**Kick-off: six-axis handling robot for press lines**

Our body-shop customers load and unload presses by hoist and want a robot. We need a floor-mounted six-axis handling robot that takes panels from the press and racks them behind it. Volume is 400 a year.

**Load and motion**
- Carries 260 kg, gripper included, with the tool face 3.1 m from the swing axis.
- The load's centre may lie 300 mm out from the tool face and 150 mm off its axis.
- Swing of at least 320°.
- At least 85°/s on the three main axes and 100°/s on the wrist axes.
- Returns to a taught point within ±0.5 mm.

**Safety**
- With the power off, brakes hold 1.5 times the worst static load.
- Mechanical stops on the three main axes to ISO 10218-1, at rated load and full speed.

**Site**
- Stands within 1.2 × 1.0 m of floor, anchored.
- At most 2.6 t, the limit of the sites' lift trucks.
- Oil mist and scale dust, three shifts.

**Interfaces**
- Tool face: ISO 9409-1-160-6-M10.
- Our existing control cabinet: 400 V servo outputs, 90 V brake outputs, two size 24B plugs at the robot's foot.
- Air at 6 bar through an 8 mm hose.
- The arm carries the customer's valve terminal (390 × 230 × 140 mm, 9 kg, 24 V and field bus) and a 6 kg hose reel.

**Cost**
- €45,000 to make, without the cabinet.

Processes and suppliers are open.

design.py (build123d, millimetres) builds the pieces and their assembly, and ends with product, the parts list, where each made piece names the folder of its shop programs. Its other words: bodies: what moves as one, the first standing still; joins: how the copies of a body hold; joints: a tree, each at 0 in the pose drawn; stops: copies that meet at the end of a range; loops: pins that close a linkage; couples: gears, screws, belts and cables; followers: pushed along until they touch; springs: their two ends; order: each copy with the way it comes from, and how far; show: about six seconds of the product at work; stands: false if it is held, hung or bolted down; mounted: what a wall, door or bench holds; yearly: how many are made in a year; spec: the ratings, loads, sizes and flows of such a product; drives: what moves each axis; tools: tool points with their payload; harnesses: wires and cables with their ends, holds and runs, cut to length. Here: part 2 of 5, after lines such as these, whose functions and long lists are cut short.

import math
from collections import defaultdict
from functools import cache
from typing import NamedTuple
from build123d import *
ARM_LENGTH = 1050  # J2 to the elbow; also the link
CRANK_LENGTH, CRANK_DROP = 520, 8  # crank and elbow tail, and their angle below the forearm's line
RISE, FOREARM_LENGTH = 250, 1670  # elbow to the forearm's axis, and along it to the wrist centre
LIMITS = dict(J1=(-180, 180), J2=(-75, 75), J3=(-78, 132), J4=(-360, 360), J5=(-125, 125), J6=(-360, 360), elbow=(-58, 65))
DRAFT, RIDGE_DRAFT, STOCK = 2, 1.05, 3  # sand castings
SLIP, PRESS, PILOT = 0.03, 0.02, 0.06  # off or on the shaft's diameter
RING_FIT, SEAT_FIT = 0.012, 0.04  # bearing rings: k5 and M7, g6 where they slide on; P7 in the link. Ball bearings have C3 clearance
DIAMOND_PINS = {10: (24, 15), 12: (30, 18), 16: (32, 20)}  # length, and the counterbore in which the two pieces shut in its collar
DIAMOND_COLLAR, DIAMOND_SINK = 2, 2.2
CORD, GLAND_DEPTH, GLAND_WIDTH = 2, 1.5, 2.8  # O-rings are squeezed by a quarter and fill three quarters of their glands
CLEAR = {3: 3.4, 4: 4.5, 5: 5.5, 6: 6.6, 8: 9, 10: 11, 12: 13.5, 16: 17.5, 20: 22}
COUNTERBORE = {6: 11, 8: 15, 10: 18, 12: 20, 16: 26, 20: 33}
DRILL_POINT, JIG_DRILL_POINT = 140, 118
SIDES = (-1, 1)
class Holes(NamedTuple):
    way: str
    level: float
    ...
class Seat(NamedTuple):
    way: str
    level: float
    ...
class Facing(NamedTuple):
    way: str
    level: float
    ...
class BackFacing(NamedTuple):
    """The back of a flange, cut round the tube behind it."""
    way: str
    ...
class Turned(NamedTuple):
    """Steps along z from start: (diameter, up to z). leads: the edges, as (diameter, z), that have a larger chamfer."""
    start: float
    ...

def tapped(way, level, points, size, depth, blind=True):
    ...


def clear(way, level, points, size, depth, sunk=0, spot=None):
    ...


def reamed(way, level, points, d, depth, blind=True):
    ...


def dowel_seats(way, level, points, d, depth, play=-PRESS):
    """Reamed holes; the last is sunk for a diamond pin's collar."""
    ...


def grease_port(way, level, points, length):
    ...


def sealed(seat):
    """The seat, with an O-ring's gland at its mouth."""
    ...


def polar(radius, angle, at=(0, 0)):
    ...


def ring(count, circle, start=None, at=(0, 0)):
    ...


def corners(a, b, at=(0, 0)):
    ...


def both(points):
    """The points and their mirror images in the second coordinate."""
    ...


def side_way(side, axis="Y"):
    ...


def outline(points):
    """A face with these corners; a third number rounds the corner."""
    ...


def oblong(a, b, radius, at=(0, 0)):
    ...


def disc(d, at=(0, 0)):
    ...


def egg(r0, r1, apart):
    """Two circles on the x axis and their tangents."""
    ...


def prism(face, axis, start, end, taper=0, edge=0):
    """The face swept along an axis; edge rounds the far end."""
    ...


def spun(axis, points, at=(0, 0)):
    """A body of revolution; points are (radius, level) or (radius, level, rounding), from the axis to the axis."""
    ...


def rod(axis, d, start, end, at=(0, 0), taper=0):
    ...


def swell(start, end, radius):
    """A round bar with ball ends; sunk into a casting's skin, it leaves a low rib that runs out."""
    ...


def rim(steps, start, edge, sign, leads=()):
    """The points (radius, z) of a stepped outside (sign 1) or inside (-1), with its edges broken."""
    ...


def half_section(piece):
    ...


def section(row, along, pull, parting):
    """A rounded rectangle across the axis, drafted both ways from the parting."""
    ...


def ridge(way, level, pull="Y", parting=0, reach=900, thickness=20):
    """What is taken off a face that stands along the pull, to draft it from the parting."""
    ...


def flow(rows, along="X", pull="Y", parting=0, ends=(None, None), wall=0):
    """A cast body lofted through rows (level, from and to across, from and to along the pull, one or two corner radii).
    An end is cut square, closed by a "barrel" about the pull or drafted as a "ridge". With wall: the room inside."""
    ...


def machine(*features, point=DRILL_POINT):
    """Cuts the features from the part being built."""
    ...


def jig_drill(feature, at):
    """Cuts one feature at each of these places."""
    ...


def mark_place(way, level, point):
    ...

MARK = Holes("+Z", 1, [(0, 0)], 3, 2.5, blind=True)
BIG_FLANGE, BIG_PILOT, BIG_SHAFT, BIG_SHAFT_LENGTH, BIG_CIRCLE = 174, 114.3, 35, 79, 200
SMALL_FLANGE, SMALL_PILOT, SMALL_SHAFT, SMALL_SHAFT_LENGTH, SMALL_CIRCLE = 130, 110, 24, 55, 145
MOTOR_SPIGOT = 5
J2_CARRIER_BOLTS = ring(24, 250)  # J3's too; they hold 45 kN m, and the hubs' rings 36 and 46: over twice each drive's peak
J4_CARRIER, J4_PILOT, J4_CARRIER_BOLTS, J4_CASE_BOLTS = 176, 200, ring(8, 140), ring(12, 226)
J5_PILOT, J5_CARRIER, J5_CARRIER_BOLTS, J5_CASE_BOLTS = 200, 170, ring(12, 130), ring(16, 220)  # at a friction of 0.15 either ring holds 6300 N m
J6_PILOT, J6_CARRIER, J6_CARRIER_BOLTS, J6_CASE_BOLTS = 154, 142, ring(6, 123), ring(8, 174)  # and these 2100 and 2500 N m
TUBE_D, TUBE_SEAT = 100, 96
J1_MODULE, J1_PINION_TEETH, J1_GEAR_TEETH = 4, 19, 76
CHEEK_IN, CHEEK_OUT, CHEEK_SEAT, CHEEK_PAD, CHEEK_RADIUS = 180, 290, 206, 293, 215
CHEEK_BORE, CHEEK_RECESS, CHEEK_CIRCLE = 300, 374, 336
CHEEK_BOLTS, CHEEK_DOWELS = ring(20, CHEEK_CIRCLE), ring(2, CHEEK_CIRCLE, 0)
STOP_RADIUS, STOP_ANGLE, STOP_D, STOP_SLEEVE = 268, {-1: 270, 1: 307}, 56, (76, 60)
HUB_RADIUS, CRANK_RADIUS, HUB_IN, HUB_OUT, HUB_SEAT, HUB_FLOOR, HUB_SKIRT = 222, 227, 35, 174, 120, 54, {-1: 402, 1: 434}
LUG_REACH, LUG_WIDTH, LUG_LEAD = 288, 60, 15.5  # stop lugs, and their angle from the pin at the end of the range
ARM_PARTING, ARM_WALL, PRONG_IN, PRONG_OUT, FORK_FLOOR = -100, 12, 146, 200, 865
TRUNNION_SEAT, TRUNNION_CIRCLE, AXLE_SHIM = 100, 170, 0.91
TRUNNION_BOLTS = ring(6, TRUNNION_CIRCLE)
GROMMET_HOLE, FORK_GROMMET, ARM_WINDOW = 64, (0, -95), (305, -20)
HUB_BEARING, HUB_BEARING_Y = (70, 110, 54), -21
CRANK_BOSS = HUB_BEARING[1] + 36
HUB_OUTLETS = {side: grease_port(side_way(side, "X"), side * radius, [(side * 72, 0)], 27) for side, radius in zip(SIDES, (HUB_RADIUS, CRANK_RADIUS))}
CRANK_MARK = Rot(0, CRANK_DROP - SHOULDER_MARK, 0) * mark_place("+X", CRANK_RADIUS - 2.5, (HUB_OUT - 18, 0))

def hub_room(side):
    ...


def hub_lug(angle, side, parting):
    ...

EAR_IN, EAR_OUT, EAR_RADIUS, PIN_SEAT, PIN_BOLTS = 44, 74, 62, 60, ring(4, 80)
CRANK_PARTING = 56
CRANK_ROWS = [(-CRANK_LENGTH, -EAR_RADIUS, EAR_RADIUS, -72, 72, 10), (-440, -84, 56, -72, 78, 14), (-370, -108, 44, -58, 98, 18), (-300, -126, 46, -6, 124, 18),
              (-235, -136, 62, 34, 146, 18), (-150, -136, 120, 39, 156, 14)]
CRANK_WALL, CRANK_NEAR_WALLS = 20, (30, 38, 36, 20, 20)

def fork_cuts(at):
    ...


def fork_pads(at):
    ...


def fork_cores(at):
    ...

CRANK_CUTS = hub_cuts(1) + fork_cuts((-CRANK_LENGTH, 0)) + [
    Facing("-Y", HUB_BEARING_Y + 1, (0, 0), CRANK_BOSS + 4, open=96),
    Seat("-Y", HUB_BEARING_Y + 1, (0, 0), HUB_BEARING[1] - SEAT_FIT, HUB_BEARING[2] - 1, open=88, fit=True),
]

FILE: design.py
@cache
def crank_skin():
    with BuildPart() as skin:
        add(spun("Y", [(0, HUB_IN), (CRANK_RADIUS - 1, HUB_IN, 14), (CRANK_RADIUS, CRANK_PARTING), (CRANK_RADIUS - 2.5, HUB_OUT, 4), (0, HUB_OUT)]))
        add(flow(CRANK_ROWS, parting=CRANK_PARTING, ends=("barrel", None)))
        add(fork_pads((-CRANK_LENGTH, 0)))
        mouth, floor, r = HUB_BEARING_Y + 1 - STOCK, HUB_BEARING_Y + HUB_BEARING[2] - STOCK, HUB_BEARING[1] / 2 - STOCK
        add(spun("Y", [(0, HUB_IN + 1), (160, HUB_IN + 1), (CRANK_BOSS / 2 + 2, HUB_IN - 6, 8), (CRANK_BOSS / 2, mouth), (0, mouth)]))
        add(spun("Y", [(0, mouth), (r, mouth), (r - 2, floor), (r - 5, floor), (r - 6, HUB_IN + 2), (0, HUB_IN + 2)]), mode=Mode.SUBTRACT)
        add(hub_lug(STOP_ANGLE[1] - CRANK_DROP + LIMITS["J3"][1] + LUG_LEAD, 1, CRANK_PARTING))  # at the other end the lever itself meets the pin
    return skin.part


@cache
def crank_room():
    """Hollow lever, fork and the reducer's cup"""
    gap = outline([(-620, -120), (-470, -120), (-452, -56), (-428, -56), (-428, -16), (-340, 18), (-330, 40), (-330, 110), (-620, 110)])
    with BuildPart() as room:
        add(Solid.make_loft([section((x, low + CRANK_WALL, high - CRANK_WALL, near + wall, far - CRANK_WALL, 10, 10), "X", "Y", (near + far) / 2)
                             for (x, low, high, near, far, _), wall in zip(CRANK_ROWS[1:], CRANK_NEAR_WALLS)], ruled=True))
        add(rod("Y", 2 * CRANK_RADIUS - 10, 0, 200), mode=Mode.SUBTRACT)
        add(prism(gap, "Y", -EAR_IN, EAR_IN))
        add(fork_cores((-CRANK_LENGTH, 0)))
        add(hub_room(1))
    return room.part


@cache
def make_crank():
    with BuildPart() as part:
        add(crank_skin())
        add(crank_room(), mode=Mode.SUBTRACT)
        machine(*CRANK_CUTS, HUB_OUTLETS[1])
        jig_drill(MARK, [CRANK_MARK])
    return part.part


# ================================================================ link
LINK_EYE, LINK_SEAT, LINK_WALL = 38, 80 - SEAT_FIT, 16
# x, inner edge, outer edge, near, far, corner radius
LINK_ROWS = [(0, -60, 60, -32, 32, 12), (90, -56, 92, -32, 32, 12), (200, -28, 134, -32, 32, 12), (360, -14, 152, -32, 32, 12), (570, -26, 134, -32, 32, 12),
             (780, -54, 102, -32, 32, 12), (915, -58, 58, -32, 32, 12), (ARM_LENGTH, -60, 60, -32, 32, 12)]
LINK_COLLAR = [(820, -60, 93), (850, -61, 82)]
LINK_CUTS = [Facing(side_way(side), side * LINK_EYE, (x, 0), 138, open=50) for side in SIDES for x in (0, ARM_LENGTH)]
LINK_CUTS += [Seat(side_way(side), side * LINK_EYE, (x, 0), LINK_SEAT, 29, open=66, fit=True) for side in SIDES for x in (0, ARM_LENGTH)]


@cache
def link_skin():
    with BuildPart() as skin:
        add(flow(LINK_ROWS, ends=("barrel", "barrel")))
        add(flow([(x, low, high, -35, 35, 14) for x, low, high in LINK_COLLAR], ends=("ridge", "ridge")))
        for eye in (egg(53, 24, 44), disc(106, (ARM_LENGTH, 0))):
            add([prism(eye, "Y", side * 10, side * (LINK_EYE + STOCK), DRAFT) for side in SIDES])
    return skin.part


@cache
def link_room():
    """The far side is hollowed to a channel"""
    with BuildPart() as room:
        add(flow([(x, a, b, -32, 90, 24) for x, a, b, *_ in LINK_ROWS[1:-1]], wall=LINK_WALL, ends=("ridge", "ridge")))
        for x in (0, ARM_LENGTH):
            add(spun("Y", [(0, -70), (34, -70), (36, 0), (34, 70), (0, 70)], (x, 0)))
    return room.part


@cache
def make_link():
    with BuildPart() as part:
        add(link_skin())
        add(link_room(), mode=Mode.SUBTRACT)
        machine(*LINK_CUTS)
    return part.part


# ================================================================ elbow housing
TAIL_PIN = polar(CRANK_LENGTH, 180 + CRANK_DROP)
ELBOW_FACE, ELBOW_SEAT, CASE_REAR, CASE_TOP, ROOT_X = 140, 100 - RING_FIT, -45, 470, 185
SHAFT_AXIS = (0, RISE)
# x, lower edge, upper edge, near, far, lower and upper corner radius
TAIL_ROWS = [(TAIL_PIN[0], TAIL_PIN[1] - 72, TAIL_PIN[1] + 72, -72, 72, 12), (-465, -134, 58, -72, 72, 16), (-415, -106, 116, -76, 76, 22), (-345, -66, 142, -84, 84, 26),
             (-250, -42, 138, -98, 98, 28), (-130, -28, 124, -116, 116, 28), (-30, -30, 122, -124, 124, 28), (50, -20, 150, -122, 122, 30), (112, 66, 180, -96, 96, 34)]
CASE_ROWS = [(-50, 128, 473, -155, 155, 36, 108), (60, 128, 473, -155, 155, 36, 108), (110, 126, 462, -152, 152, 60, 116),
             (150, 120, 392, -134, 134, 122, 126), (ROOT_X + 5, 116, 384, -134, 134, 130, 130)]
WRIST_PLATE_BOLTS = [(side * y, z) for side in SIDES for y, z in ((40, 142), (112, 146), (141, 340), (110, 428))]
WRIST_PLATE_DOWELS = [(side * 134, 368) for side in SIDES]  # they set the mesh of the J4 pinion
ROOT_BOLTS, ROOT_DOWELS = ring(12, 242), ring(2, 232, 90)  # the dowels centre and clock the forearm
OUTER_BEARING_X, OUTER_SEAL_X, BULKHEAD_FRONT = 66, 90, 110
GEAR_FLOOR = RISE - 97  # it stays as cast, 5 mm under the J4 gear's tips
ELBOW_CAP_Y = ELBOW_FACE - 37  # a sealing cap shuts each elbow bearing off from the cable way
CASE_BOSS, CASE_PAD, CASE_PAD_Y, TAIL_BOSS = (23, RISE), (52, 400), 161, (-326, 55)  # for the user's brackets
STAND_BOLTS, CASE_PAD_BOLTS = corners(70, 50, (10, 0)), [(CASE_PAD[0] + end * 30, CASE_PAD[1]) for end in SIDES]
TAIL_GROMMET, TAIL_GROMMET_Z = (-385, 0), 141
TAIL_RIB = [(-268, 70, 0), (-160, 86, 92)], 30
CASE_FACE, ROOT_FACE, STAND_FACE = Facing("-X", CASE_REAR, (0, 301), (352, 350), stock=9), Facing("+X", ROOT_X, SHAFT_AXIS, (276, 280)), Facing("+Z", CASE_TOP, (20, 0), (190, 150))
ELBOW_JIG_HOLES = [tapped("-X", CASE_REAR, WRIST_PLATE_BOLTS, 10, 20), tapped("+Z", CASE_TOP, STAND_BOLTS, 10, 19),
                   tapped("+X", ROOT_X, [(y, RISE + z) for y, z in ROOT_BOLTS], 12, 24), reamed("+X", ROOT_X, [(y, RISE + z) for y, z in ROOT_DOWELS], 10 - PRESS, 13)]
ELBOW_CUTS = fork_cuts(TAIL_PIN) + [
    Seat("-X", OUTER_BEARING_X - 4, SHAFT_AXIS, 116, 4, open=70),
    Seat("-X", OUTER_BEARING_X, SHAFT_AXIS, 100 - RING_FIT, 23, open=70, fit=True),
    Seat("-X", OUTER_BEARING_X + 23, SHAFT_AXIS, 80, BULKHEAD_FRONT - OUTER_BEARING_X - 22, open=70, fit=True, lead_in=0),
    *dowel_seats("-X", CASE_REAR, WRIST_PLATE_DOWELS, 10, 13),
]
for side in SIDES:
    way = side_way(side)
    ELBOW_CUTS += [Facing(way, side * ELBOW_FACE, (0, 0), 150), Seat(way, side * ELBOW_FACE, (0, 0), ELBOW_SEAT, 35, open=80, fit=True),
                   Seat(way, side * (ELBOW_CAP_Y + 2), (0, 0), 90, 12, open=80, fit=True, lead_in=0),
                   tapped(way, side * CASE_PAD_Y, [CASE_BOSS], 12, 18), tapped(way, side * CASE_PAD_Y, CASE_PAD_BOLTS, 8, 14),
                   tapped(way, side * 86, [(-352, 100)], 8, 20, blind=False)]


@cache
def elbow_skin():
    half = [(0, ELBOW_FACE + STOCK), (68, ELBOW_FACE + STOCK), (72, 134), (112, 134, 14)]
    with BuildPart() as skin:
        add(flow(TAIL_ROWS, ends=("barrel", "barrel")))
        add(spun("Y", half + [(117, 0)] + [(p[0], -p[1], *p[2:]) for p in half[::-1]]))
        add(flow(CASE_ROWS, ends=("ridge", "ridge")))
        add(flow([(x, 90, 150, -118, 118, 10) for x in (CASE_REAR + 1, 60)], ends=("ridge", None)))
        add(fork_pads(TAIL_PIN))
        add(rod("Z", 86, 60, TAIL_GROMMET_Z + 2, TAIL_GROMMET))
        for side in SIDES:
            add([prism(face, "Y", side * 120, side * CASE_PAD_Y, 4, 4) for face in (disc(100, CASE_BOSS), oblong(104, 74, 14, CASE_PAD))])
            add(prism(disc(60, TAIL_BOSS), "Y", side * 76, side * 93, 8, 2))
            add(swell(*((x, side * y, z) for x, y, z in TAIL_RIB[0]), TAIL_RIB[1]))
    return skin.part


@cache
def elbow_room():
    """Gear room, cable way through the elbow's axis and the tail, and the link's fork"""
    x, z = TAIL_PIN
    gap = outline([(x - 110, z + 30), (x - 40, z + 82), (x + 50, z + 66, 30), (x + 230, z - 24), (x + 230, z - 110), (x - 110, z - 110)])
    mouth = outline([(-150, 100), (128, 104, 20), (140, 30), (160, 30), (160, -150), (-150, -150)])
    gears = outline([(-124, GEAR_FLOOR, 40), (124, GEAR_FLOOR, 40), (128, 330, 60), (62, 443, 40), (-62, 443, 40), (-128, 330, 60)])
    with BuildPart() as room:
        add(flow(TAIL_ROWS[1:6], wall=14))
        add(prism(mouth, "Y", -84, 84))
        add(prism(outline([(x - 50, z - 110), (x + 72, z - 110), (x + 72, z + 190), (x - 50, z + 190)]), "Y", -100, 100), mode=Mode.SUBTRACT)
        add(prism(gap, "Y", -EAR_IN, EAR_IN))
        add(fork_cores(TAIL_PIN))
        add([rod("Y", 85, side * 70, side * 180, taper=1.1) for side in SIDES])
        add(spun("Z", [(0, 70), (GROMMET_HOLE / 2, 70), (GROMMET_HOLE / 2, TAIL_GROMMET_Z), (46, TAIL_GROMMET_Z), (46, 180), (0, 183)], TAIL_GROMMET))
        add(prism(gears, "X", CASE_REAR - 12, OUTER_BEARING_X - STOCK, 0, 10))
        add(prism(oblong(170, 80, 36, (0, 378)), "X", 40, 108, 0, 14))
        add(prism(outline([(-120, 138, 70), (120, 138, 70), (128, 328, 30), (-128, 328, 30)]), "X", BULKHEAD_FRONT, 132, 0, 10))
        add(spun("X", [(0, 40), (36, 40), (36, BULKHEAD_FRONT), (90, BULKHEAD_FRONT, 20), (90, ROOT_X + 50), (0, ROOT_X + 56)], SHAFT_AXIS))
    return room.part


@cache
def make_elbow_housing():
    with BuildPart() as part:
        add(elbow_skin())
        add(elbow_room(), mode=Mode.SUBTRACT)
        machine(*ELBOW_CUTS, CASE_FACE, ROOT_FACE, STAND_FACE)
        machine(*ELBOW_JIG_HOLES, point=JIG_DRILL_POINT)
    return part.part


# ================================================================ forearm and extension, along x from their rear faces
FOREARM, EXTENSION, FLANGE_THICKNESS = 550, 455, 22
MID_PILOT, MID_BOLTS, MID_DOWEL = 150, ring(12, 192), (0, -92)
GUIDE_PAD, POST_PAD, PAD_Z, FOREARM_PAD, FOREARM_PAD_Z = 330, 95, 102, 350, 112
PAD_BOLTS = [(-17, 0), (17, 0)]
ROOT_HOLES = clear("-X", 0, ROOT_BOLTS, 12, FLANGE_THICKNESS)
MID_HOLES = clear("-X", 0, MID_BOLTS, 12, FLANGE_THICKNESS)
FOREARM_CUTS = [
    Facing("-X", 0, (0, 0), 280, stock=10, open=170), BackFacing("-X", FLANGE_THICKNESS, 280, 221), ROOT_HOLES,
    Facing("+X", FOREARM, (0, 0), 226, stock=10, open=130), Seat("+X", FOREARM, (0, 0), MID_PILOT, 10, open=136, fit=True),
    tapped("+X", FOREARM, MID_BOLTS, 12, 30, blind=False),
    *dowel_seats("-X", 0, ROOT_DOWELS, 10, 14.5, SLIP), *dowel_seats("+X", FOREARM, [MID_DOWEL], 10, 13),
]
FOREARM_THREADS = tapped("+Z", FOREARM_PAD_Z, [(FOREARM_PAD + u, y) for u, y in PAD_BOLTS], 10, 16)  # for the user's brackets
EXTENSION_MARK = mark_place("+Z", 128, (EXTENSION - 10, 0))
EXTENSION_CUTS = [
    Facing("-X", 0, (0, 0), 226, stock=10, open=130), Seat("-X", 0, (0, 0), MID_PILOT, 10, open=136, fit=True),
    BackFacing("-X", FLANGE_THICKNESS, 226, 171), MID_HOLES, reamed("-X", 0, [MID_DOWEL], 10 + SLIP, 12),
    Facing("+X", EXTENSION, (0, 0), 266, stock=10, open=90), Seat("+X", EXTENSION, (0, 0), J4_CARRIER, 5, open=98, fit=True),
    tapped("+X", EXTENSION - 5, J4_CARRIER_BOLTS, 12, 22),
    *[Facing("+Z", PAD_Z, (x, 0), (62, 70)) for x in (POST_PAD, GUIDE_PAD)],
    tapped("+Z", PAD_Z, [(x + u, y) for x in (POST_PAD, GUIDE_PAD) for u, y in PAD_BOLTS], 10, 16),
]


@cache
def forearm_skin():
    with BuildPart() as skin:
        add(spun("X", [(0, -9), (133, -9), (133, 24), (110, 26), (110, 70, 200), (82, FOREARM - 70, 200), (82, FOREARM - 27, 6), (108, FOREARM - 25, 3),
                       (108, FOREARM + 9), (0, FOREARM + 9)]))
        add([ridge("-X", -5.9), ridge("+X", FOREARM + 5)], mode=Mode.SUBTRACT)
        add(flow([(z, FOREARM_PAD - 30, FOREARM_PAD + 30, -15, 15, 8) for z in (84, FOREARM_PAD_Z)], "Z", ends=(None, "ridge")))
        add([swell((66, side * 88, 0), (300, side * 74, 0), 26) for side in SIDES])
    return skin.part


@cache
def forearm_room():
    with BuildPart() as room:
        add(spun("X", [(0, -76), (90, -70), (90, 30), (99, 70, 30), (71, FOREARM - 70, 100), (70, FOREARM + 70), (0, FOREARM + 75)]))
    return room.part


@cache
def make_forearm():
    with BuildPart() as part:
        add(forearm_skin())
        add(forearm_room(), mode=Mode.SUBTRACT)
        machine(*FOREARM_CUTS, FOREARM_THREADS)
    return part.part


@cache
def extension_skin():
    with BuildPart() as skin:
        add(spun("X", [(0, -9), (108, -STOCK), (108, 24), (85, 26), (82, 60, 100), (86, EXTENSION - 62, 30), (128, EXTENSION - 30, 8), (128, EXTENSION + 8), (0, EXTENSION + 8)]))
        add(ridge("+X", EXTENSION + 5.9), mode=Mode.SUBTRACT)
        add([flow([(z, x - 30, x + 30, -15, 15, 8) for z in (78, PAD_Z + STOCK)], "Z", ends=(None, "ridge")) for x in (POST_PAD, GUIDE_PAD)])
    return skin.part


@cache
def extension_room():
    with BuildPart() as room:
        add(spun("X", [(0, -75), (70, -70), (70, 30), (75, EXTENSION - 70, 20), (50, EXTENSION - 42, 8), (50, EXTENSION + 70), (0, EXTENSION + 74)]))
    return room.part


@cache
def make_extension():
    with BuildPart() as part:
        add(extension_skin())
        add(extension_room(), mode=Mode.SUBTRACT)
        machine(*EXTENSION_CUTS)
        jig_drill(MARK, [EXTENSION_MARK])
    return part.part


# ================================================================ wrist: x along the forearm, z along J5, from the wrist centre
J4_LENGTH = 125
WRIST_FLANGE_X = ROOT_X + FOREARM + EXTENSION + J4_LENGTH - FOREARM_LENGTH
J5_FACE, BODY_TOP, BODY_FRONT, NECK_BEARING_X, NECK_SEAL_X, PIVOT_BEARING_Z = -100, 85, 70, -62, -96, 60
BODY_RADIUS = 83  # the head swings round it 5 mm off, as both faces stay as cast
# x, lower and upper edge, near, far, corner radius
NECK_ROWS = [(WRIST_FLANGE_X + 15, -103, 103, -103, 103, 100), (-300, -98, 98, -98, 98, 95), (-220, -79, 79, -76, 76, 72), (-150, -75, 75, -62, 62, 50),
             (-100, -76, 72, -55, 55, 34), (-30, -76, 70, -64, 64, 20)]
WRIST_HOLES = clear("-X", WRIST_FLANGE_X, J4_CASE_BOLTS, 10, FLANGE_THICKNESS)
J4_CASE_SEAT, J5_CASE_SEAT = Seat("-X", WRIST_FLANGE_X, (0, 0), J4_PILOT, 8, open=168, fit=True), Seat("-Z", J5_FACE, (0, 0), J5_PILOT, 26, open=110, fit=True)
BODY_INLET, J4_DOWEL = grease_port("+X", BODY_FRONT, [(18, 50)], 18), (0, 113)
BODY_MARKS = [mark_place("-Y", -125, (WRIST_FLANGE_X + 10, 0)), mark_place("+Y", 128, (0, J5_FACE + 8))]
BODY_CUTS = [
    Facing("-X", WRIST_FLANGE_X, (0, 0), 260, stock=10, open=160), *sealed(J4_CASE_SEAT), reamed("-X", WRIST_FLANGE_X, [J4_DOWEL], 10 + SLIP, 12), BODY_INLET,
    BackFacing("-X", WRIST_FLANGE_X + FLANGE_THICKNESS, 260, 209), WRIST_HOLES,
    Facing("-Z", J5_FACE, (0, 0), 266, stock=10, open=140), *sealed(J5_CASE_SEAT),
    tapped("-Z", J5_FACE, J5_CASE_BOLTS, 8, 16),
    Facing("+Z", BODY_TOP, (0, 0), 176, stock=9, open=80), Seat("+Z", BODY_TOP, (0, 0), 100 - RING_FIT, BODY_TOP - PIVOT_BEARING_Z, open=88, fit=True),
    Facing("+X", BODY_FRONT, (0, 20), (144, 142), stock=15),
    Seat("+X", BODY_FRONT, (0, 0), 85, 16, open=72, fit=True),
    Seat("+X", NECK_BEARING_X + 1, (0, 0), 80 + SLIP, 24, open=54, fit=True, lead_in=0),
    Seat("+X", NECK_BEARING_X - 23, (0, 0), 62, NECK_BEARING_X - 23 - NECK_SEAL_X, open=54, fit=True, lead_in=0),
]


@cache
def wrist_body_skin():
    x = WRIST_FLANGE_X
    with BuildPart() as skin:
        add(spun("Z", [(0, J5_FACE - 10), (128, J5_FACE - 10), (128, -64, 8), (BODY_RADIUS, -58, 4), (BODY_RADIUS, BODY_TOP + 8), (0, BODY_TOP + 8)]))
        add([ridge("-Z", J5_FACE - 5), ridge("+Z", BODY_TOP + 4)], mode=Mode.SUBTRACT)
        add(flow(NECK_ROWS))
        add(spun("X", [(0, x - 10), (125, x - 10), (125, x + 24), (0, x + 38)]).cut(ridge("-X", x - 5.5)))
    return skin.part


@cache
def wrist_body_room():
    """Mitre gear room and shaft tunnel"""
    x = WRIST_FLANGE_X
    with BuildPart() as room:
        add(spun("Z", [(0, -80), (73, -80), (73, 55, 3), (0, 55)]))
        add(prism(outline([(-61, -80), (58, -80), (58, 80), (-61, 80)]), "Z", -90, 60), mode=Mode.INTERSECT)
        add(spun("Z", [(0, -155), (96, -150), (96, -77), (45, -77), (45, 120), (0, 123)]))
        add(spun("X", [(0, x - 65), (86, x - 60), (88, -300, 60), (67, -220, 60), (50, -140, 30), (40, -104), (28, -100), (28, -82), (34, -82), (34, 0), (37, 0), (37, 125), (0, 128)]))
    return room.part

@cache
def make_wrist_body():
    with BuildPart() as part:
        add(wrist_body_skin())
        add(wrist_body_room(), mode=Mode.SUBTRACT)
        machine(*BODY_CUTS)
        jig_drill(MARK, BODY_MARKS)
    return part.part


CROSS_MODULE, CROSS_TEETH = 2.5, 54  # the spur pair in the head
QUILL_X = CROSS_MODULE * CROSS_TEETH
# The first quill slides into J5's second bearing and floats there: the reducer alone sets the head's place along the axis
QUILLS, QUILL_D, QUILL_FACE, QUILL_BOLTS = [(0, 0), (QUILL_X, 0)], 70 - RING_FIT, 114, ring(4, 85)
HEAD_TOP, HEAD_RADII, HEAD_FRONT, HEAD_FOOT = 163, (120, 94), 200, -104
HEAD_COVER_BOLTS = both([polar(HEAD_RADII[0] - 10, 90), polar(HEAD_RADII[0] - 10, 150), polar(HEAD_RADII[1] - 10, 78, QUILLS[1]), polar(HEAD_RADII[1] - 10, 26, QUILLS[1])])
HEAD_ARM_BOLTS, HEAD_ARM_DOWELS = both([(168, 17), (160, 46)]), both([(155, 68)])
QUILL_SEAT, J6_CASE_SEAT = Seat("+Z", QUILL_FACE, QUILLS[0], QUILL_D + SLIP, 30, open=60, fit=True), Seat("+X", HEAD_FRONT, (0, 0), J6_PILOT, 17, open=78, fit=True)
HEAD_MARK = mark_place("+Y", 100, (HEAD_FRONT - 8, 0))
HEAD_CUTS = [
    Facing("+Z", HEAD_TOP, (55, 0), (360, 250), stock=8), tapped("+Z", HEAD_TOP, HEAD_COVER_BOLTS, 6, 14),
    *[Seat("+Z", QUILL_FACE + 4, at, 104, 4, open=60) for at in QUILLS],
    *sealed(QUILL_SEAT), QUILL_SEAT._replace(at=QUILLS[1], depth=70),
    tapped("+Z", QUILL_FACE, [(at[0] + x, y) for at in QUILLS for x, y in QUILL_BOLTS], 6, 12),
    Seat("+X", HEAD_FRONT + 8, (0, 0), 202, 8, open=140), *sealed(J6_CASE_SEAT),
    tapped("+X", HEAD_FRONT, J6_CASE_BOLTS, 8, 14),
    Facing("-Z", HEAD_FOOT, (168, 0), (70, 176), stock=8), tapped("-Z", HEAD_FOOT, HEAD_ARM_BOLTS, 16, 28), reamed("-Z", HEAD_FOOT, HEAD_ARM_DOWELS, 12 + SLIP, 17),
]


@cache
def head_skin():
    with BuildPart() as skin:
        add(prism(egg(*HEAD_RADII, QUILL_X), "Z", HEAD_TOP + 7, 100, 0, 8))
        add([ridge("+Z", HEAD_TOP + 5), ridge("-Z", 101.5)], mode=Mode.SUBTRACT)
        add(spun("Z", [(0, BODY_TOP), (80, BODY_TOP), (96, 108), (0, 108)]).cut(ridge("-Z", BODY_TOP + 4)))
        add(spun("Z", [(0, -52), (47, -49, 14), (47, BODY_TOP + 3), (58, BODY_TOP + 11), (58, 108), (0, 108)], QUILLS[1]))
        add(spun("X", [(0, 128), (38, 128), (100, 174, 10), (100, HEAD_FRONT + 7), (0, HEAD_FRONT + 7)]).cut(ridge("+X", HEAD_FRONT + 4)))
        add(flow([(HEAD_FOOT - 4, 140, 196, -82, 82, 12), (-48, 146, 190, -76, 76, 12)], "Z", ends=("ridge", "ridge")))
    return skin.part


@cache
def head_room():
    """Spur gear case and mitre gear room"""
    with BuildPart() as room:
        add(prism(egg(HEAD_RADII[0] - 20, HEAD_RADII[1] - 19, QUILL_X), "Z", HEAD_TOP + 10, QUILL_FACE + STOCK, 0, 6))
        add(spun("Z", [(0, 38), (31, 40), (31, 125), (0, 125)]))
        add(spun("Z", [(0, -38), (38, -38, 10), (38, 45), (31, 45), (31, 125), (0, 125)], QUILLS[1]))
        add(spun("X", [(0, 148), (40, 148), (40, 186), (73, 186), (73, 250), (0, 254)]))
    return room.part


@cache
def make_head():
    with BuildPart() as part:
        add(head_skin())
        add(head_room(), mode=Mode.SUBTRACT)
        machine(*HEAD_CUTS)
        jig_drill(MARK, [HEAD_MARK])
    return part.part


HEAD_ARM_SEAT, HEAD_ARM_OUT, HEAD_ARM_RADIUS = -175, -198, 146
HEAD_ARM_HOLES = clear("-Z", HEAD_ARM_OUT, HEAD_ARM_BOLTS, 16, HEAD_FOOT - HEAD_ARM_OUT, sunk=18)
J5_OUTLET_AT, HEAD_ARM_MARK = (32, 0), mark_place("+Z", HEAD_FOOT, (0, HEAD_ARM_RADIUS - 7))
HEAD_ARM_HUB_HOLES = clear("-Z", HEAD_ARM_OUT, J5_CARRIER_BOLTS, 12, HEAD_ARM_SEAT - HEAD_ARM_OUT, sunk=7)
HEAD_ARM_CUTS = [
    Facing("+Z", HEAD_FOOT, (26, 0), (360, 300)), Seat("+Z", HEAD_ARM_SEAT + 5, (0, 0), J5_CARRIER, 5, fit=True), *dowel_seats("+Z", HEAD_FOOT, HEAD_ARM_DOWELS, 12, 15),
    HEAD_ARM_HOLES, HEAD_ARM_HUB_HOLES, clear("-Z", HEAD_ARM_OUT, [J5_OUTLET_AT], 12, HEAD_ARM_SEAT - HEAD_ARM_OUT),
]


@cache
def head_arm_skin():
    with BuildPart() as skin:
        add(prism(egg(HEAD_ARM_RADIUS, 108, 88), "Z", HEAD_FOOT + STOCK, HEAD_ARM_OUT, DRAFT, 12))
    return skin.part


def head_arm_room():
    return prism(egg(132, 100, 45), "Z", HEAD_FOOT + STOCK, HEAD_ARM_SEAT + 5, DRAFT, 10)


@cache
def make_head_arm():
    with BuildPart() as part:
        add(head_arm_skin())
        add(head_arm_room(), mode=Mode.SUBTRACT)
        machine(*HEAD_ARM_CUTS)
        jig_drill(MARK, [HEAD_ARM_MARK])
    return part.part


# ================================================================ gears and shafts
# After hardening, a gear shop grinds the spur teeth and splines, and laps the mitres in pairs. J6's four meshes and two splines leave 1.2 arcmin at the flange
BACKLASH, MITRE_BACKLASH, SPLINE_BACKLASH = 0.02, 0.01, 0.03  # of the module, off each tooth
# shaft: width, height and length of its DIN 6885 key, depth in the shaft, depth in the hub
KEYS = {20: (6, 6, 16, 3.5, 2.8), 24: (8, 7, 20, 4, 3.3), 35: (10, 8, 56, 5, 3.3)}
INNER_SHAFT, MITRE_SHIM = 20, 0.5  # a shim behind each mitre gear sets its mesh
SHOULDER_STEP = MOTOR_SPIGOT + 1  # where a pinion stops on its motor's shaft
WRIST_PLATE = 20
MOTOR_X = CASE_REAR - WRIST_PLATE


class Tube(NamedTuple):
    """A drawn tube with a splined sleeve welded to each end. It floats between two shoulders, and carries nothing but torque."""
    d: float
    bore: float
    sleeve: float
    teeth: int
    rear: float
    front: float


class Spur(NamedTuple):
    module: float
    teeth: int
    blank: Turned
    keyed: bool = True
    spline: int = 0  # teeth on the hub's end


class Mitre(NamedTuple):
    """Straight teeth on a 45 degree cone. The apex is the origin; hub and bore run toward -z: (diameter, distance from the apex)."""
    module: float
    teeth: int
    width: float
    back: float
    hub: list
    bore: list
    spline: int = 0
    heel: float = 0  # chamfer round the back face
    crown: float = 0  # the tips are turned off to this diameter


J4_X = ROOT_X + FOREARM + EXTENSION - 5  # the J4 reducer's rear face
SPLINE_MODULE, SPLINE_LENGTH, RUN_OUT, END_PLAY, TUBE_SOCKET = 1, 24, 11, 1, 20  # the splines are packed with moly paste
NOSE = RUN_OUT + SPLINE_LENGTH
# The splines are mated blind, cone into cone. The inner tube lies 2 mm off the axis, and a pointed pilot picks it up from as far as 5
SPLINE_LEAD, SLEEVE_LEAD, PILOT_NOSE = 2.3, 1.5, (14.4, 16, 3.5)  # the pilot's diameter, length and point
OUTER = Tube(66.675, 60.325, 74, 62, 104, J4_X)  # inch tubes with 1/8 walls
MIDDLE = Tube(44.45, 38.1, 50, 40, 50, FOREARM_LENGTH - 100)
INNER = Tube(28.575, 22.225, 34, 17, 87, FOREARM_LENGTH - 137)  # turns at 1540 rpm at most, and would whirl at 2250


def nose(tube, shoulder):
    """The steps from a shoulder: the hob's run-out, then the spline."""
    return [(SPLINE_MODULE * (tube.teeth - 3), shoulder + RUN_OUT), (SPLINE_MODULE * (tube.teeth + 2), shoulder + NOSE)]


def nose_lead(tube, shoulder):
    return {nose(tube, shoulder)[-1]: SPLINE_LEAD}


SMALL_SEAT = 42 - RING_FIT  # bearings 6004 and 7004
CENTRE_GEAR_Z, CENTRE_GEAR_BOLTS = 296, ring(6, 166)
CENTRE_GEAR = Spur(J1_MODULE, J1_GEAR_TEETH, Turned(-5, [(120 - PILOT, 0), (190, 10), (312, 38), (130, 51), (120 + PRESS, 67)], [(108, 67)]), False)
CENTRE_GEAR_HOLES = clear("+Z", 38, CENTRE_GEAR_BOLTS, 8, 38, sunk=9)
J1_PINION = Spur(J1_MODULE, J1_PINION_TEETH, Turned(SHOULDER_STEP, [(54, 81), (84, 112)], [(BIG_SHAFT, 95), (45, 112)]))
J4_PINION = Spur(2, 45, Turned(SHOULDER_STEP, [(44, 78), (94, 98)], [(SMALL_SHAFT, 98)]))
J5_PINION = Spur(2, 27, Turned(SHOULDER_STEP, [(42, 46), (58, 64)], [(SMALL_SHAFT, 64)]))
J6_PINION = Spur(2, 27, Turned(SHOULDER_STEP, [(42, 23), (58, 41), (42, 56)], [(SMALL_SHAFT, 56)]))
# The J4 gear runs in the housing, the J5 gear in the J4 gear, each on a double-row bearing with a lip seal behind it
MIDDLE_BEARING_X, MIDDLE_SEAL_X, INNER_SEAL_X = 14, 40, -8
J4_GEAR = Spur(2, 90, Turned(MIDDLE_BEARING_X, [(184, 32), (96, 54), (80, OUTER_BEARING_X), (70 + RING_FIT, OUTER_BEARING_X + 23), (65, OUTER.rear), *nose(OUTER, OUTER.rear)],
                             [(80 - RING_FIT, MIDDLE_BEARING_X + 23), (72, MIDDLE_SEAL_X - 1), (62, MIDDLE_SEAL_X + 7), (53, OUTER.rear + NOSE)], leads=nose_lead(OUTER, OUTER.rear)), False, OUTER.teeth)
J5_GEAR = Spur(2, 54, Turned(-19, [(112, -2), (60, MIDDLE_BEARING_X), (50 + RING_FIT, MIDDLE_BEARING_X + 23), (45, MIDDLE.rear), *nose(MIDDLE, MIDDLE.rear)],
                             [(37 - RING_FIT, -10), (33, INNER_SEAL_X + 6), (28, MIDDLE.rear + NOSE)], leads=nose_lead(MIDDLE, MIDDLE.rear)), False, MIDDLE.teeth)
J6_GEAR = Spur(2, 54, Turned(CASE_REAR, [(32, -41), (112, -25), (32, -19)], [(INNER_SHAFT - PRESS, -19)]))
MITRE_SEAT, QUILL_TOP, CROSS_TOP = 47, 122, 149
CROSS_GEAR = Spur(CROSS_MODULE, CROSS_TEETH, Turned(QUILL_TOP, [(32, 131), (140, CROSS_TOP)], [(INNER_SHAFT, CROSS_TOP)]))
SEAL_PASS = 67  # the first quill's mitre and nose go through the free lip of its 70 mm seal without touching
SMALL_MITRE = Mitre(4, 16, 12, 38, [(32, MITRE_SEAT - MITRE_SHIM)], [(INNER_SHAFT, MITRE_SEAT - MITRE_SHIM)], crown=SEAL_PASS)
TAIL_BEARING, TAIL_SEAL, PINION_SHOULDER, WHEEL_SEAT = 79, 90, FOREARM_LENGTH - MIDDLE.front, 70  # from the apex
J5_MITRE_PINION = Mitre(4, 24, 16, 56, [(60, -NECK_BEARING_X - MITRE_SHIM), (50 + RING_FIT, 23 - NECK_BEARING_X), (45, PINION_SHOULDER), *nose(MIDDLE, PINION_SHOULDER)],
                        [(SMALL_SEAT, MITRE_SEAT + 12), (37 - RING_FIT, TAIL_BEARING + 9), (33, TAIL_SEAL + 6), (28, PINION_SHOULDER + NOSE)], MIDDLE.teeth,
                        heel=4)  # 4 mm clear of the wrist body's cored wall
J5_MITRE_WHEEL = Mitre(4, 24, 16, 56, [(44, WHEEL_SEAT - MITRE_SHIM)], [(SMALL_SHAFT, WHEEL_SEAT - MITRE_SHIM)])


def tooth_span(gear):
    steps = gear.blank.outside
    k = max(range(len(steps)), key=lambda k: steps[k][0])
    return steps[k - 1][1] if k else gear.blank.start, steps[k][1]


def gap_flank(module, teeth, radius, backlash):
    """A point on the 20 degree involute, for a tooth gap that lies on the x axis."""
    involute = lambda angle: math.tan(angle) - angle
    pressure = math.radians(20)
    roll = math.acos(min(module * teeth / 2 * math.cos(pressure) / radius, 1))
    return polar(radius, math.degrees((math.pi / 2 + backlash) / teeth - involute(pressure) + involute(roll)))


def keyway(shaft):
    width, _, _, _, depth = KEYS[shaft]
    return prism(outline([(0, -width / 2), (shaft / 2 + depth, -width / 2), (shaft / 2 + depth, width / 2), (0, width / 2)]), "Z", -200, 200)


def hob(module, teeth, start, end, backlash=BACKLASH):
    """Cuts teeth into the part being built; one lies on the x axis."""
    pitch = module * teeth / 2
    root, low = pitch - 1.25 * module, max(pitch * math.cos(math.radians(20)), pitch - module)
    flank = [gap_flank(module, teeth, r, backlash) for r in (root, low, pitch, pitch + 1.2 * module)]
    flank[0] = flank[0][0], min(flank[0][1], 0.48 * module)
    other = [(x, -y) for x, y in flank]
    gap = Face(Wire([Edge.make_line(other[0], flank[0]), Edge.make_line(*flank[:2]), Edge.make_three_point_arc(*flank[1:]), Edge.make_line(flank[3], other[3]),
                     Edge.make_three_point_arc(*other[:0:-1]), Edge.make_line(other[1], other[0])]))
    add([place * prism(gap, "Z", start, end) for place in PolarLocations(0, teeth, 180 / teeth).local_locations], mode=Mode.SUBTRACT)


def hob_spline(teeth, end):
    hob(SPLINE_MODULE, teeth, end - SPLINE_LENGTH, end, SPLINE_BACKLASH)


def spline_bore(teeth):
    """The broached outline of a sleeve, which goes over the hobbed teeth with their backlash."""
    pitch = SPLINE_MODULE * teeth / 2
    flank = [gap_flank(SPLINE_MODULE, teeth, pitch + height * SPLINE_MODULE, 0) for height in (-0.5, 0.3, 1.2)]
    flanks = [[Vector(x, side * y).rotate(Axis.Z, (k + 0.5) * 360 / teeth) for x, y in flank[::side]] for k in range(teeth) for side in SIDES]
    return Face(Wire([edge for this, after in zip(flanks, [*flanks[1:], flanks[0]]) for edge in (Edge.make_three_point_arc(*this), Edge.make_line(this[-1], after[0]))]))


def spur_gear(gear, *holes):
    with BuildPart() as part:
        revolve(half_section(gear.blank), Axis.Z)
        if gear.keyed:
            add(keyway(round(min(gear.blank.inside)[0])), mode=Mode.SUBTRACT)
        if gear.spline:
            hob_spline(gear.spline, gear.blank.outside[-1][1])
        if holes:
            machine(*holes)
        hob(gear.module, gear.teeth, *tooth_span(gear))
    return part.part


def cone_distance(gear):
    return gear.module * gear.teeth / math.sqrt(2)


def on_cone(along, up, across=0):
    """A point so far along the pitch line, above it and beside it."""
    return Vector((along + up) / math.sqrt(2), across, (up - along) / math.sqrt(2))


def mitre_front(gear):
    """From the apex to the floor of the dished front."""
    return math.ceil(-on_cone(cone_distance(gear), -1.3 * gear.module).Z * (1 - gear.width / cone_distance(gear)))


def mitre_rims(gear):
    """Outside and inside of the blank as (radius, z), from the hub's end to the toe."""
    cone, toe = cone_distance(gear), 1 - gear.width / cone_distance(gear)
    tip, root, front = on_cone(cone, gear.module), on_cone(cone, -1.5 * gear.module), mitre_front(gear)
    hub = rim(gear.hub, gear.back, 0.5, 1, {gear.hub[-1]: SPLINE_LEAD} if gear.spline else ())
    land = gear.crown / 2
    tips = [(land, -tip.Z * land / tip.X), (land, tip.X - tip.Z - land)] if land else [(tip.X, -tip.Z)]
    outer = [(tip.X * toe, -tip.Z * toe), *tips, (root.X, -root.Z), (root.X - gear.heel, gear.back), (gear.hub[0][0] / 2, gear.back), *hub[2:]]
    inner = [(tip.X * toe - 0.4, -tip.Z * toe), ((tip.X - tip.Z) * toe - 0.4 - front, front), *rim(gear.bore, front, 0.5, -1)]
    return [[(r, -depth) for r, depth in reversed(points)] for points in (outer, inner)]


def mitre_gap(gear):
    """Flank and root of half a tooth gap at the heel: x along the tooth's height from the pitch line, y across."""
    cone, teeth = cone_distance(gear), gear.teeth * math.sqrt(2)
    low = max(cone * math.cos(math.radians(20)), cone - 0.8 * gear.module)
    flank = Edge.make_three_point_arc(*(Vector(gap_flank(gear.module, teeth, r, MITRE_BACKLASH)) - Vector(cone, 0) for r in (cone + 1.3 * gear.module, cone, low)))
    foot, way = flank @ 1, flank % 1
    radius = foot.Y / -way.X
    return flank, Edge.make_tangent_arc(foot, way, (foot.X - way.Y * radius - radius, 0))


def mitre_gear(gear):
    outer, inner = mitre_rims(gear)
    cone, (flank, root) = cone_distance(gear), mitre_gap(gear)

    def gap(size):
        near, far = ([on_cone(cone, p.X, side * p.Y) * size for p in (flank @ 0, flank @ 0.5, flank @ 1, root @ 1)] for side in SIDES)
        return Wire([Edge.make_three_point_arc(*near[:3]), Edge.make_three_point_arc(near[2], near[3], far[2]), Edge.make_three_point_arc(*far[2::-1]), Edge.make_line(far[0], near[0])])
    with BuildPart() as part:
        revolve(outline(outer + inner[::-1]).moved(Plane.XZ.location), Axis.Z)
        if gear.spline:
            hob_spline(gear.spline, SPLINE_LENGTH - gear.hub[-1][1])
        else:
            add(keyway(gear.bore[-1][0]), mode=Mode.SUBTRACT)
        with PolarLocations(0, gear.teeth, 180 / gear.teeth):
            add(Solid.make_loft([gap(0.98 - gear.width / cone), gap(1.03)], ruled=True), mode=Mode.SUBTRACT)
    return part.part


@cache
def make_centre_gear():
    return spur_gear(CENTRE_GEAR, CENTRE_GEAR_HOLES)


@cache
def make_j1_pinion():
    return spur_gear(J1_PINION)


@cache
def make_j4_pinion():
    return spur_gear(J4_PINION)


@cache
def make_j5_pinion():
    return spur_gear(J5_PINION)


@cache
def make_j6_pinion():
    return spur_gear(J6_PINION)


@cache
def make_j4_gear():
    return spur_gear(J4_GEAR)


@cache
def make_j5_gear():
    return spur_gear(J5_GEAR)


@cache
def make_j6_gear():
    return spur_gear(J6_GEAR)


@cache
def make_cross_gear():
    return spur_gear(CROSS_GEAR)


@cache
def make_small_mitre():
    return mitre_gear(SMALL_MITRE)


@cache
def make_j5_mitre_pinion():
    return mitre_gear(J5_MITRE_PINION)


@cache
def make_j5_mitre_wheel():
    return mitre_gear(J5_MITRE_WHEEL)


class Shaft(NamedTuple):
    blank: Turned
    keys: tuple  # the middle of each
    holes: tuple = ()
    spline: int = 0


def piloted(start, steps):
    """A shaft that ends in the inner tube's spline and pilot."""
    (d, length, point), shoulder = PILOT_NOSE, steps[-1][1]
    pilot = d, shoulder + NOSE + length
    return Turned(start, [*steps, *nose(INNER, shoulder), pilot], leads=nose_lead(INNER, shoulder) | {pilot: point})


JOURNAL, CROSS_START, SPINDLE_SHOULDER = INNER_SHAFT + RING_FIT, mitre_front(SMALL_MITRE) + 1, FOREARM_LENGTH - INNER.front
MITRE_KEY, MITRE_THREAD = CROSS_START + 10, tapped("-Z", CROSS_START, [(0, 0)], 8, 20)
J6_SPINDLE = Shaft(piloted(CASE_REAR - 11, [(JOURNAL, J5_GEAR.blank.inside[0][1]), (25, INNER.rear - 4), (20, INNER.rear)]),
                   (CASE_REAR + 12,), spline=INNER.teeth)
INNER_FRONT = Shaft(piloted(CROSS_START, [(JOURNAL, TAIL_BEARING + 9), (25, SPINDLE_SHOULDER - 4), (20, SPINDLE_SHOULDER)]),
                    (MITRE_KEY,), (MITRE_THREAD,), INNER.teeth)
CROSS = Shaft(Turned(CROSS_START, [(JOURNAL, CROSS_TOP - 1)], edge=0.3), (MITRE_KEY, CROSS_TOP - 13), (tapped("+Z", CROSS_TOP - 1, [(0, 0)], 8, 20), MITRE_THREAD))


def key_body(shaft, z=0, tight=0):
    width, height, length, depth, _ = KEYS[shaft]
    return prism(oblong(width - tight, length, (width - tight) / 2, (0, z)), "X", shaft / 2 - depth, shaft / 2 - depth + height)


def keyed_shaft(shaft):
    with BuildPart() as part:
        revolve(half_section(shaft.blank), Axis.Z)
        add([key_body(INNER_SHAFT, z, PRESS) for z in shaft.keys], mode=Mode.SUBTRACT)
        if shaft.spline:
            hob_spline(shaft.spline, shaft.blank.outside[-2][1])
        if shaft.holes:
            machine(*shaft.holes)
    return part.part


def tube_ends(tube):
    return tube.rear + NOSE + END_PLAY, tube.front - NOSE - END_PLAY


def drawn_tube(tube):
    start, end = tube_ends(tube)
    return turned_piece(Turned(start, [(tube.d, end)], [(tube.bore, end)], 0))


def sleeve_blank(tube):
    end, bore = END_PLAY + NOSE + TUBE_SOCKET, SPLINE_MODULE * (tube.teeth - 1.5)
    return Turned(END_PLAY, [(tube.sleeve, end)], [(bore, END_PLAY + NOSE), (round(tube.d + 0.05, 2), end)], leads={(d, END_PLAY): SLEEVE_LEAD for d in (bore, tube.sleeve)})


def splined_sleeve(tube):
    with BuildPart() as part:
        revolve(half_section(sleeve_blank(tube)), Axis.Z)
        add(prism(spline_bore(tube.teeth), "Z", 0, END_PLAY + NOSE + 1), mode=Mode.SUBTRACT)
    return part.part


@cache
def make_outer_shaft():
    return drawn_tube(OUTER)


@cache
def make_middle_shaft():
    return drawn_tube(MIDDLE)


@cache
def make_inner_shaft():
    return drawn_tube(INNER)


@cache
def make_outer_sleeve():
    return splined_sleeve(OUTER)


@cache
def make_middle_sleeve():
    return splined_sleeve(MIDDLE)


@cache
def make_inner_sleeve():
    return splined_sleeve(INNER)


@cache
def make_j6_spindle():
    return keyed_shaft(J6_SPINDLE)


@cache
def make_inner_front_shaft():
    return keyed_shaft(INNER_FRONT)


@cache
def make_cross_shaft():
    return keyed_shaft(CROSS)


# ================================================================ turned pieces
def turned_piece(shape, *holes):
    with BuildPart() as part:
        revolve(half_section(shape), Axis.Z)
        if holes:
            machine(*holes)
    return part.part


CARRIER_Y, CARRIER_RECESS, MOUNT_THICKNESS = 178, 7, 50
BALANCER_Y, BALANCER_RISE, EYE_PIN, EYE_BEARING = 304, 270, 35, 23
CABLE_TUBE = Turned(-30, [(TUBE_SEAT + 4 * PRESS, -GLAND_DEPTH), (TUBE_D, 238)], [(85.72, 238)], 1)
MOUNT_FLANGE = CHEEK_SEAT - CARRIER_Y
SHOULDER_PLATE = Turned(0.2 - CARRIER_RECESS, [(114, GLAND_DEPTH - CARRIER_RECESS), (120 - PILOT, 0), (CHEEK_BORE - 3 * PILOT, MOUNT_FLANGE), (CHEEK_RECESS - 6, MOUNT_THICKNESS)],
                        [(80, 43), (BIG_PILOT, MOUNT_THICKNESS - GLAND_DEPTH), (BIG_PILOT + 2 * GLAND_WIDTH, MOUNT_THICKNESS)], 0.4)
MOUNT_PORT_ANGLE = 15  # the grease inlet, joined to the bore by a slanted drilling
MOUNT_PORT = grease_port("+Z", MOUNT_THICKNESS, [polar(108, MOUNT_PORT_ANGLE)], 39)
MOUNT_PASSAGE, MOUNT_PASSAGE_AT = Holes("+Z", 2, [(0, 0)], 7, 79, blind=True), Rot(0, 0, MOUNT_PORT_ANGLE) * Pos(40, 0, 37) * Rot(0, -70, 0)
MOUNT_RIM_HOLES = clear("+Z", MOUNT_THICKNESS, CHEEK_BOLTS, 16, MOUNT_THICKNESS - MOUNT_FLANGE)
MOUNT_HUB_HOLES = clear("+Z", MOUNT_THICKNESS, J2_CARRIER_BOLTS, 16, MOUNT_THICKNESS, sunk=17)
SHOULDER_PLATE_CUTS = [MOUNT_RIM_HOLES, MOUNT_HUB_HOLES, tapped("+Z", MOUNT_THICKNESS, ring(4, BIG_CIRCLE), 12, 24), MOUNT_PORT,
                       reamed("+Z", MOUNT_THICKNESS, CHEEK_DOWELS, 12 + SLIP, MOUNT_THICKNESS - MOUNT_FLANGE, blind=False),
                       Seat("-Z", MOUNT_FLANGE, CHEEK_DOWELS[-1], DIAMOND_PINS[12][1], DIAMOND_SINK)]
EYE_Z = BALANCER_Y - PRONG_OUT
# The journal is ground to g6: it slides into its bearing's cone by hand, on fitting paste, and the preload clamps the cone to its shoulder
STUB_AXLE = Turned(-94, [(65 - RING_FIT, -72), (80, -52), (TRUNNION_SEAT - SLIP, 0), (214, 12), (60, 70), (45, EYE_Z - EYE_BEARING / 2), (EYE_PIN - PRESS, EYE_Z + 11)], edge=1)
STUB_HOLES = clear("+Z", 12, TRUNNION_BOLTS, 10, 12)
STUB_INLET = grease_port("+X", 30, [(0, 20)], 26)  # grease goes down the axle, through the bearing and out under the seal's lip
STUB_JACKS = tapped("+Z", 12, ring(2, TRUNNION_CIRCLE, 0), 10, 12, blind=False)  # to draw the axle
STUB_AXLE_CUTS = [STUB_HOLES, STUB_JACKS, STUB_INLET, tapped("+Z", EYE_Z + 11, [(0, 0)], 12, 25), Holes("-Z", STUB_AXLE.start, [(0, 0)], 13, 118, blind=True)]
STOP_PIN = Turned(CHEEK_IN - CHEEK_OUT, [(STOP_D + 4 * PRESS, 70)], edge=2)  # from the cheek's inner face
PIN_SHOULDER = LINK_EYE - 9  # outer faces of a link eye's bearings
# The pin is ground to g6 and slides through both cones; its sleeve and end screw clamp them to its shoulder
LINK_PIN = Turned(-EAR_OUT - 10, [(100, -EAR_OUT), (PIN_SEAT - SLIP, -PIN_SHOULDER), (50 - RING_FIT, 64)], edge=1)
PIN_HOLES = clear("-Z", -EAR_OUT - 10, PIN_BOLTS, 8, 10)
LINK_PIN_CUTS = [PIN_HOLES, tapped("+Z", 64, [(0, 0)], 16, 28)]
PIN_SLEEVE = Turned(PIN_SHOULDER, [(PIN_SEAT - SLIP, 76)], [(50 + 2 * SLIP, 66), (CLEAR[16], 76)])
QUILL = Turned(MITRE_SEAT, [(QUILL_D, QUILL_FACE), (98, QUILL_TOP)], [(SMALL_SEAT, MITRE_SEAT + 12), (37, QUILL_TOP - 12), (SMALL_SEAT, QUILL_TOP)],
               leads={(QUILL_D, MITRE_SEAT): (QUILL_D - SEAL_PASS) / 2})
QUILL_SPACER = Turned(MITRE_SEAT + 12, [(26, QUILL_TOP - 12)], [(20.5, QUILL_TOP - 12)])  # the end screws clamp through it, past the balls
QUILL_HOLES = clear("+Z", QUILL_TOP, QUILL_BOLTS, 6, QUILL_TOP - QUILL_FACE)
QUILL_BYPASS = Holes("+Z", QUILL_TOP, ring(2, 56, 90), 8, QUILL_TOP - MITRE_SEAT)  # lets grease past the bearings
SPINDLE_SPACER = Turned(MITRE_SEAT + 12, [(25, TAIL_BEARING)], [(20.5, TAIL_BEARING)])
TOOL_THICKNESS = 20
TOOL_FLANGE = Turned(-4, [(200, TOOL_THICKNESS)], [(J6_CARRIER, 0), (60, 12), (100, TOOL_THICKNESS)], 1)  # ISO 9409-1-160-6-M10
TOOL_HOLES = clear("+Z", TOOL_THICKNESS, J6_CARRIER_BOLTS, 10, TOOL_THICKNESS, sunk=11)
TOOL_BOLTS, TOOL_DOWEL, TOOL_MARK = ring(6, 160, 0), polar(80, 90), mark_place("+X", 100, (0, 2))
TOOL_FLANGE_CUTS = [TOOL_HOLES, tapped("+Z", TOOL_THICKNESS, TOOL_BOLTS, 10, 16), reamed("+Z", TOOL_THICKNESS, [TOOL_DOWEL], 10, 12)]
MID_RING = Turned(-9.5, [(MID_PILOT - PILOT, 9.5)], [(136, 9.5)], 1)  # centres the extension on the forearm


@cache
def make_cable_tube():
    return turned_piece(CABLE_TUBE)


@cache
def make_shoulder_plate():
    with BuildPart() as part:
        add(turned_piece(SHOULDER_PLATE, *SHOULDER_PLATE_CUTS))
        jig_drill(MOUNT_PASSAGE, [MOUNT_PASSAGE_AT])
    return part.part


@cache
def make_stub_axle():
    return turned_piece(STUB_AXLE, *STUB_AXLE_CUTS)


@cache
def make_link_pin():
    return turned_piece(LINK_PIN, *LINK_PIN_CUTS)


@cache
def make_pin_sleeve():
    return turned_piece(PIN_SLEEVE)


@cache
def make_quill():
    return turned_piece(QUILL, QUILL_HOLES, QUILL_BYPASS)


@cache
def make_quill_spacer():
    return turned_piece(QUILL_SPACER)


@cache
def make_tool_flange():
    with BuildPart() as part:
        add(turned_piece(TOOL_FLANGE, *TOOL_FLANGE_CUTS))
        jig_drill(MARK, [TOOL_MARK])
    return part.part


@cache
def make_mid_ring():
    return turned_piece(MID_RING)


@cache
def make_spindle_spacer():
    return turned_piece(SPINDLE_SPACER)


@cache
def make_stop_pin():
    return turned_piece(STOP_PIN)


# ================================================================ wrist motor plate
def centres(a, b):
    return a.module * (a.teeth + b.teeth) / 2


WRIST_MOTORS = {"J4": (0, RISE + centres(J4_PINION, J4_GEAR)), "J5": (-centres(J5_PINION, J5_GEAR), RISE), "J6": (centres(J6_PINION, J6_GEAR), RISE)}
WRIST_PLATE_HOLES = clear("-X", MOTOR_X, WRIST_PLATE_BOLTS, 10, WRIST_PLATE)
WRIST_PLATE_PORTS = tapped("-X", MOTOR_X, [(-88, 352), (0, 168)], 6, WRIST_PLATE, blind=False)
WRIST_MOTOR_SEATS = {axis: Seat("-X", MOTOR_X, at, SMALL_PILOT, WRIST_PLATE + 0.5, open=98, fit=True) for axis, at in WRIST_MOTORS.items()}
# The plate slides over the outer ring of the J6 spindle's 6004, which floats 0.5 off the floor: the plate's screws don't squeeze the four bearings of the gears
SPINDLE_SEAT = Seat("+X", CASE_REAR, SHAFT_AXIS, 42, 12.5, fit=True)
WRIST_PLATE_CUTS = [
    Facing("+X", CASE_REAR, (0, 300), (320, 350), stock=4), SPINDLE_SEAT, Seat("+X", CASE_REAR - SPINDLE_SEAT.depth, SHAFT_AXIS, 36, 1),
    reamed("+X", CASE_REAR, WRIST_PLATE_DOWELS, 10 + SLIP, 12),
    Facing("-X", MOTOR_X, (0, 300), (320, 350)), *[cut for seat in WRIST_MOTOR_SEATS.values() for cut in sealed(seat)],
    WRIST_PLATE_HOLES, tapped("-X", MOTOR_X, [p for at in WRIST_MOTORS.values() for p in ring(4, SMALL_CIRCLE, at=at)], 8, WRIST_PLATE, blind=False), WRIST_PLATE_PORTS,
]


@cache
def wrist_plate_skin():
    _, low, _, _, half, small, large = CASE_ROWS[0]
    with BuildPart() as skin:
        add(prism(outline([(-half, low + 2, small), (half, low + 2, small), (half, CASE_TOP, large), (-half, CASE_TOP, large)]), "X", CASE_REAR + STOCK, MOTOR_X - STOCK, DRAFT))
        add([rod("X", SMALL_PILOT - 7, MOTOR_X - STOCK, CASE_REAR + STOCK, at, DRAFT) for at in WRIST_MOTORS.values()], mode=Mode.SUBTRACT)
    return skin.part


@cache
def make_wrist_plate():
    with BuildPart() as part:
        add(wrist_plate_skin())
        machine(*WRIST_PLATE_CUTS)
    return part.part


# ================================================================ balancer: z runs from the elbow's axis toward the turret
CAN_D, CAN_WALL, CAN_START, CAN_END, SPRING_SEAT = 177.8, 6.35, 105, 686, 682  # 7 inch tube
CAN_BORE, CAN_SCREWS, CAN_SCREW_Z, COUNTERSINK = CAN_D - 2 * CAN_WALL, 8, 120, 18.2
EYE_RADIUS, EYE_SHANK, EYE_HALF, EYE_BOLTS = 48, 72, 18, ring(4, 84)
ROD_D, ROD_LENGTH, PISTON_FACE, SPRING_STEP, RING_SEAT = 34.925, 546, -16, 4, 146
RING_BACK, PISTON_WEB = PISTON_FACE - 8, 14
TOP_CAP = Turned(EYE_SHANK, [(104, 96), (CAN_D, CAN_START), (CAN_BORE - 0.5, 129)], [(CLEAR[16], 108), (COUNTERBORE[16], 129)], 1)
INNER_SPIGOT, OUTER_SPIGOT, GUIDE_BORE, GUIDE_LENGTH, BUSH_Z, CAP_NOSE = 96, 127, 82.55, 270, 650, 702
BOTTOM_CAP = Turned(BUSH_Z, [(GUIDE_BORE - 0.55, SPRING_SEAT), (CAN_BORE - 0.5, CAN_END), (184, 696), (70, CAP_NOSE)], [(45, CAP_NOSE)], 1)
# The inner spring stands on the flange of a sleeve that keeps it straight: it is never free for more than 2.3 diameters
SPRING_GUIDE = Turned(0, [(OUTER_SPIGOT, SPRING_STEP), (INNER_SPIGOT, GUIDE_LENGTH - 20), (INNER_SPIGOT - 3, GUIDE_LENGTH)], [(GUIDE_BORE, GUIDE_LENGTH)], 1.5)
# Pressed in, the bush closes to 35.01. The room between it and the wiper is packed with grease, and so is the can's bore
ROD_BUSH = Turned(BUSH_Z - 4, [(54, BUSH_Z), (45 + 2 * PRESS, CAP_NOSE - 13)], [(35.05, CAP_NOSE - 13)])
PISTON = Turned(RING_BACK - 8, [(CAN_BORE - 4, RING_BACK), (RING_SEAT + 4 * PRESS, PISTON_FACE), (OUTER_SPIGOT, PISTON_FACE + SPRING_STEP), (INNER_SPIGOT, 6), (60, 20)],
                [(COUNTERBORE[16], -PISTON_WEB), (CLEAR[16], 0), (35, 20)], 1)
GUIDE_RING = Turned(RING_BACK, [(CAN_BORE - 0.6, PISTON_FACE - 0.2)], [(RING_SEAT, PISTON_FACE - 0.2)], 1)  # the outer spring's end coil shuts it in
PISTON_ROD = Turned(0, [(ROD_D, ROD_LENGTH)], edge=1)
PISTON_ROD_CUTS = [tapped("-Z", 0, [(0, 0)], 16, 26), tapped("+Z", ROD_LENGTH, [(0, 0)], 16, 26)]
EYE_COVER = Turned(EYE_BEARING / 2, [(71.8, EYE_HALF), (2 * EYE_RADIUS, 35)], [(63, 29), (0, 35)])
EYE_COVER_HOLES = clear("+Z", 35, EYE_BOLTS, 5, 35 - EYE_HALF)
EYE_COVER_CUTS = [EYE_COVER_HOLES, tapped("+Z", 35, [(0, 20)], 6, 6, blind=False)]
EYE_CUTS = [Seat("+Z", EYE_HALF, (0, 0), 62, 2 * EYE_HALF + 0.5, fit=True, lead_in=0), Seat("+Z", EYE_HALF, (0, 0), 72 - RING_FIT, EYE_HALF + EYE_BEARING / 2, open=61, fit=True),
            tapped("+Z", EYE_HALF, EYE_BOLTS, 5, 11), tapped("+X", EYE_SHANK, [(0, 0)], 16, 23)]
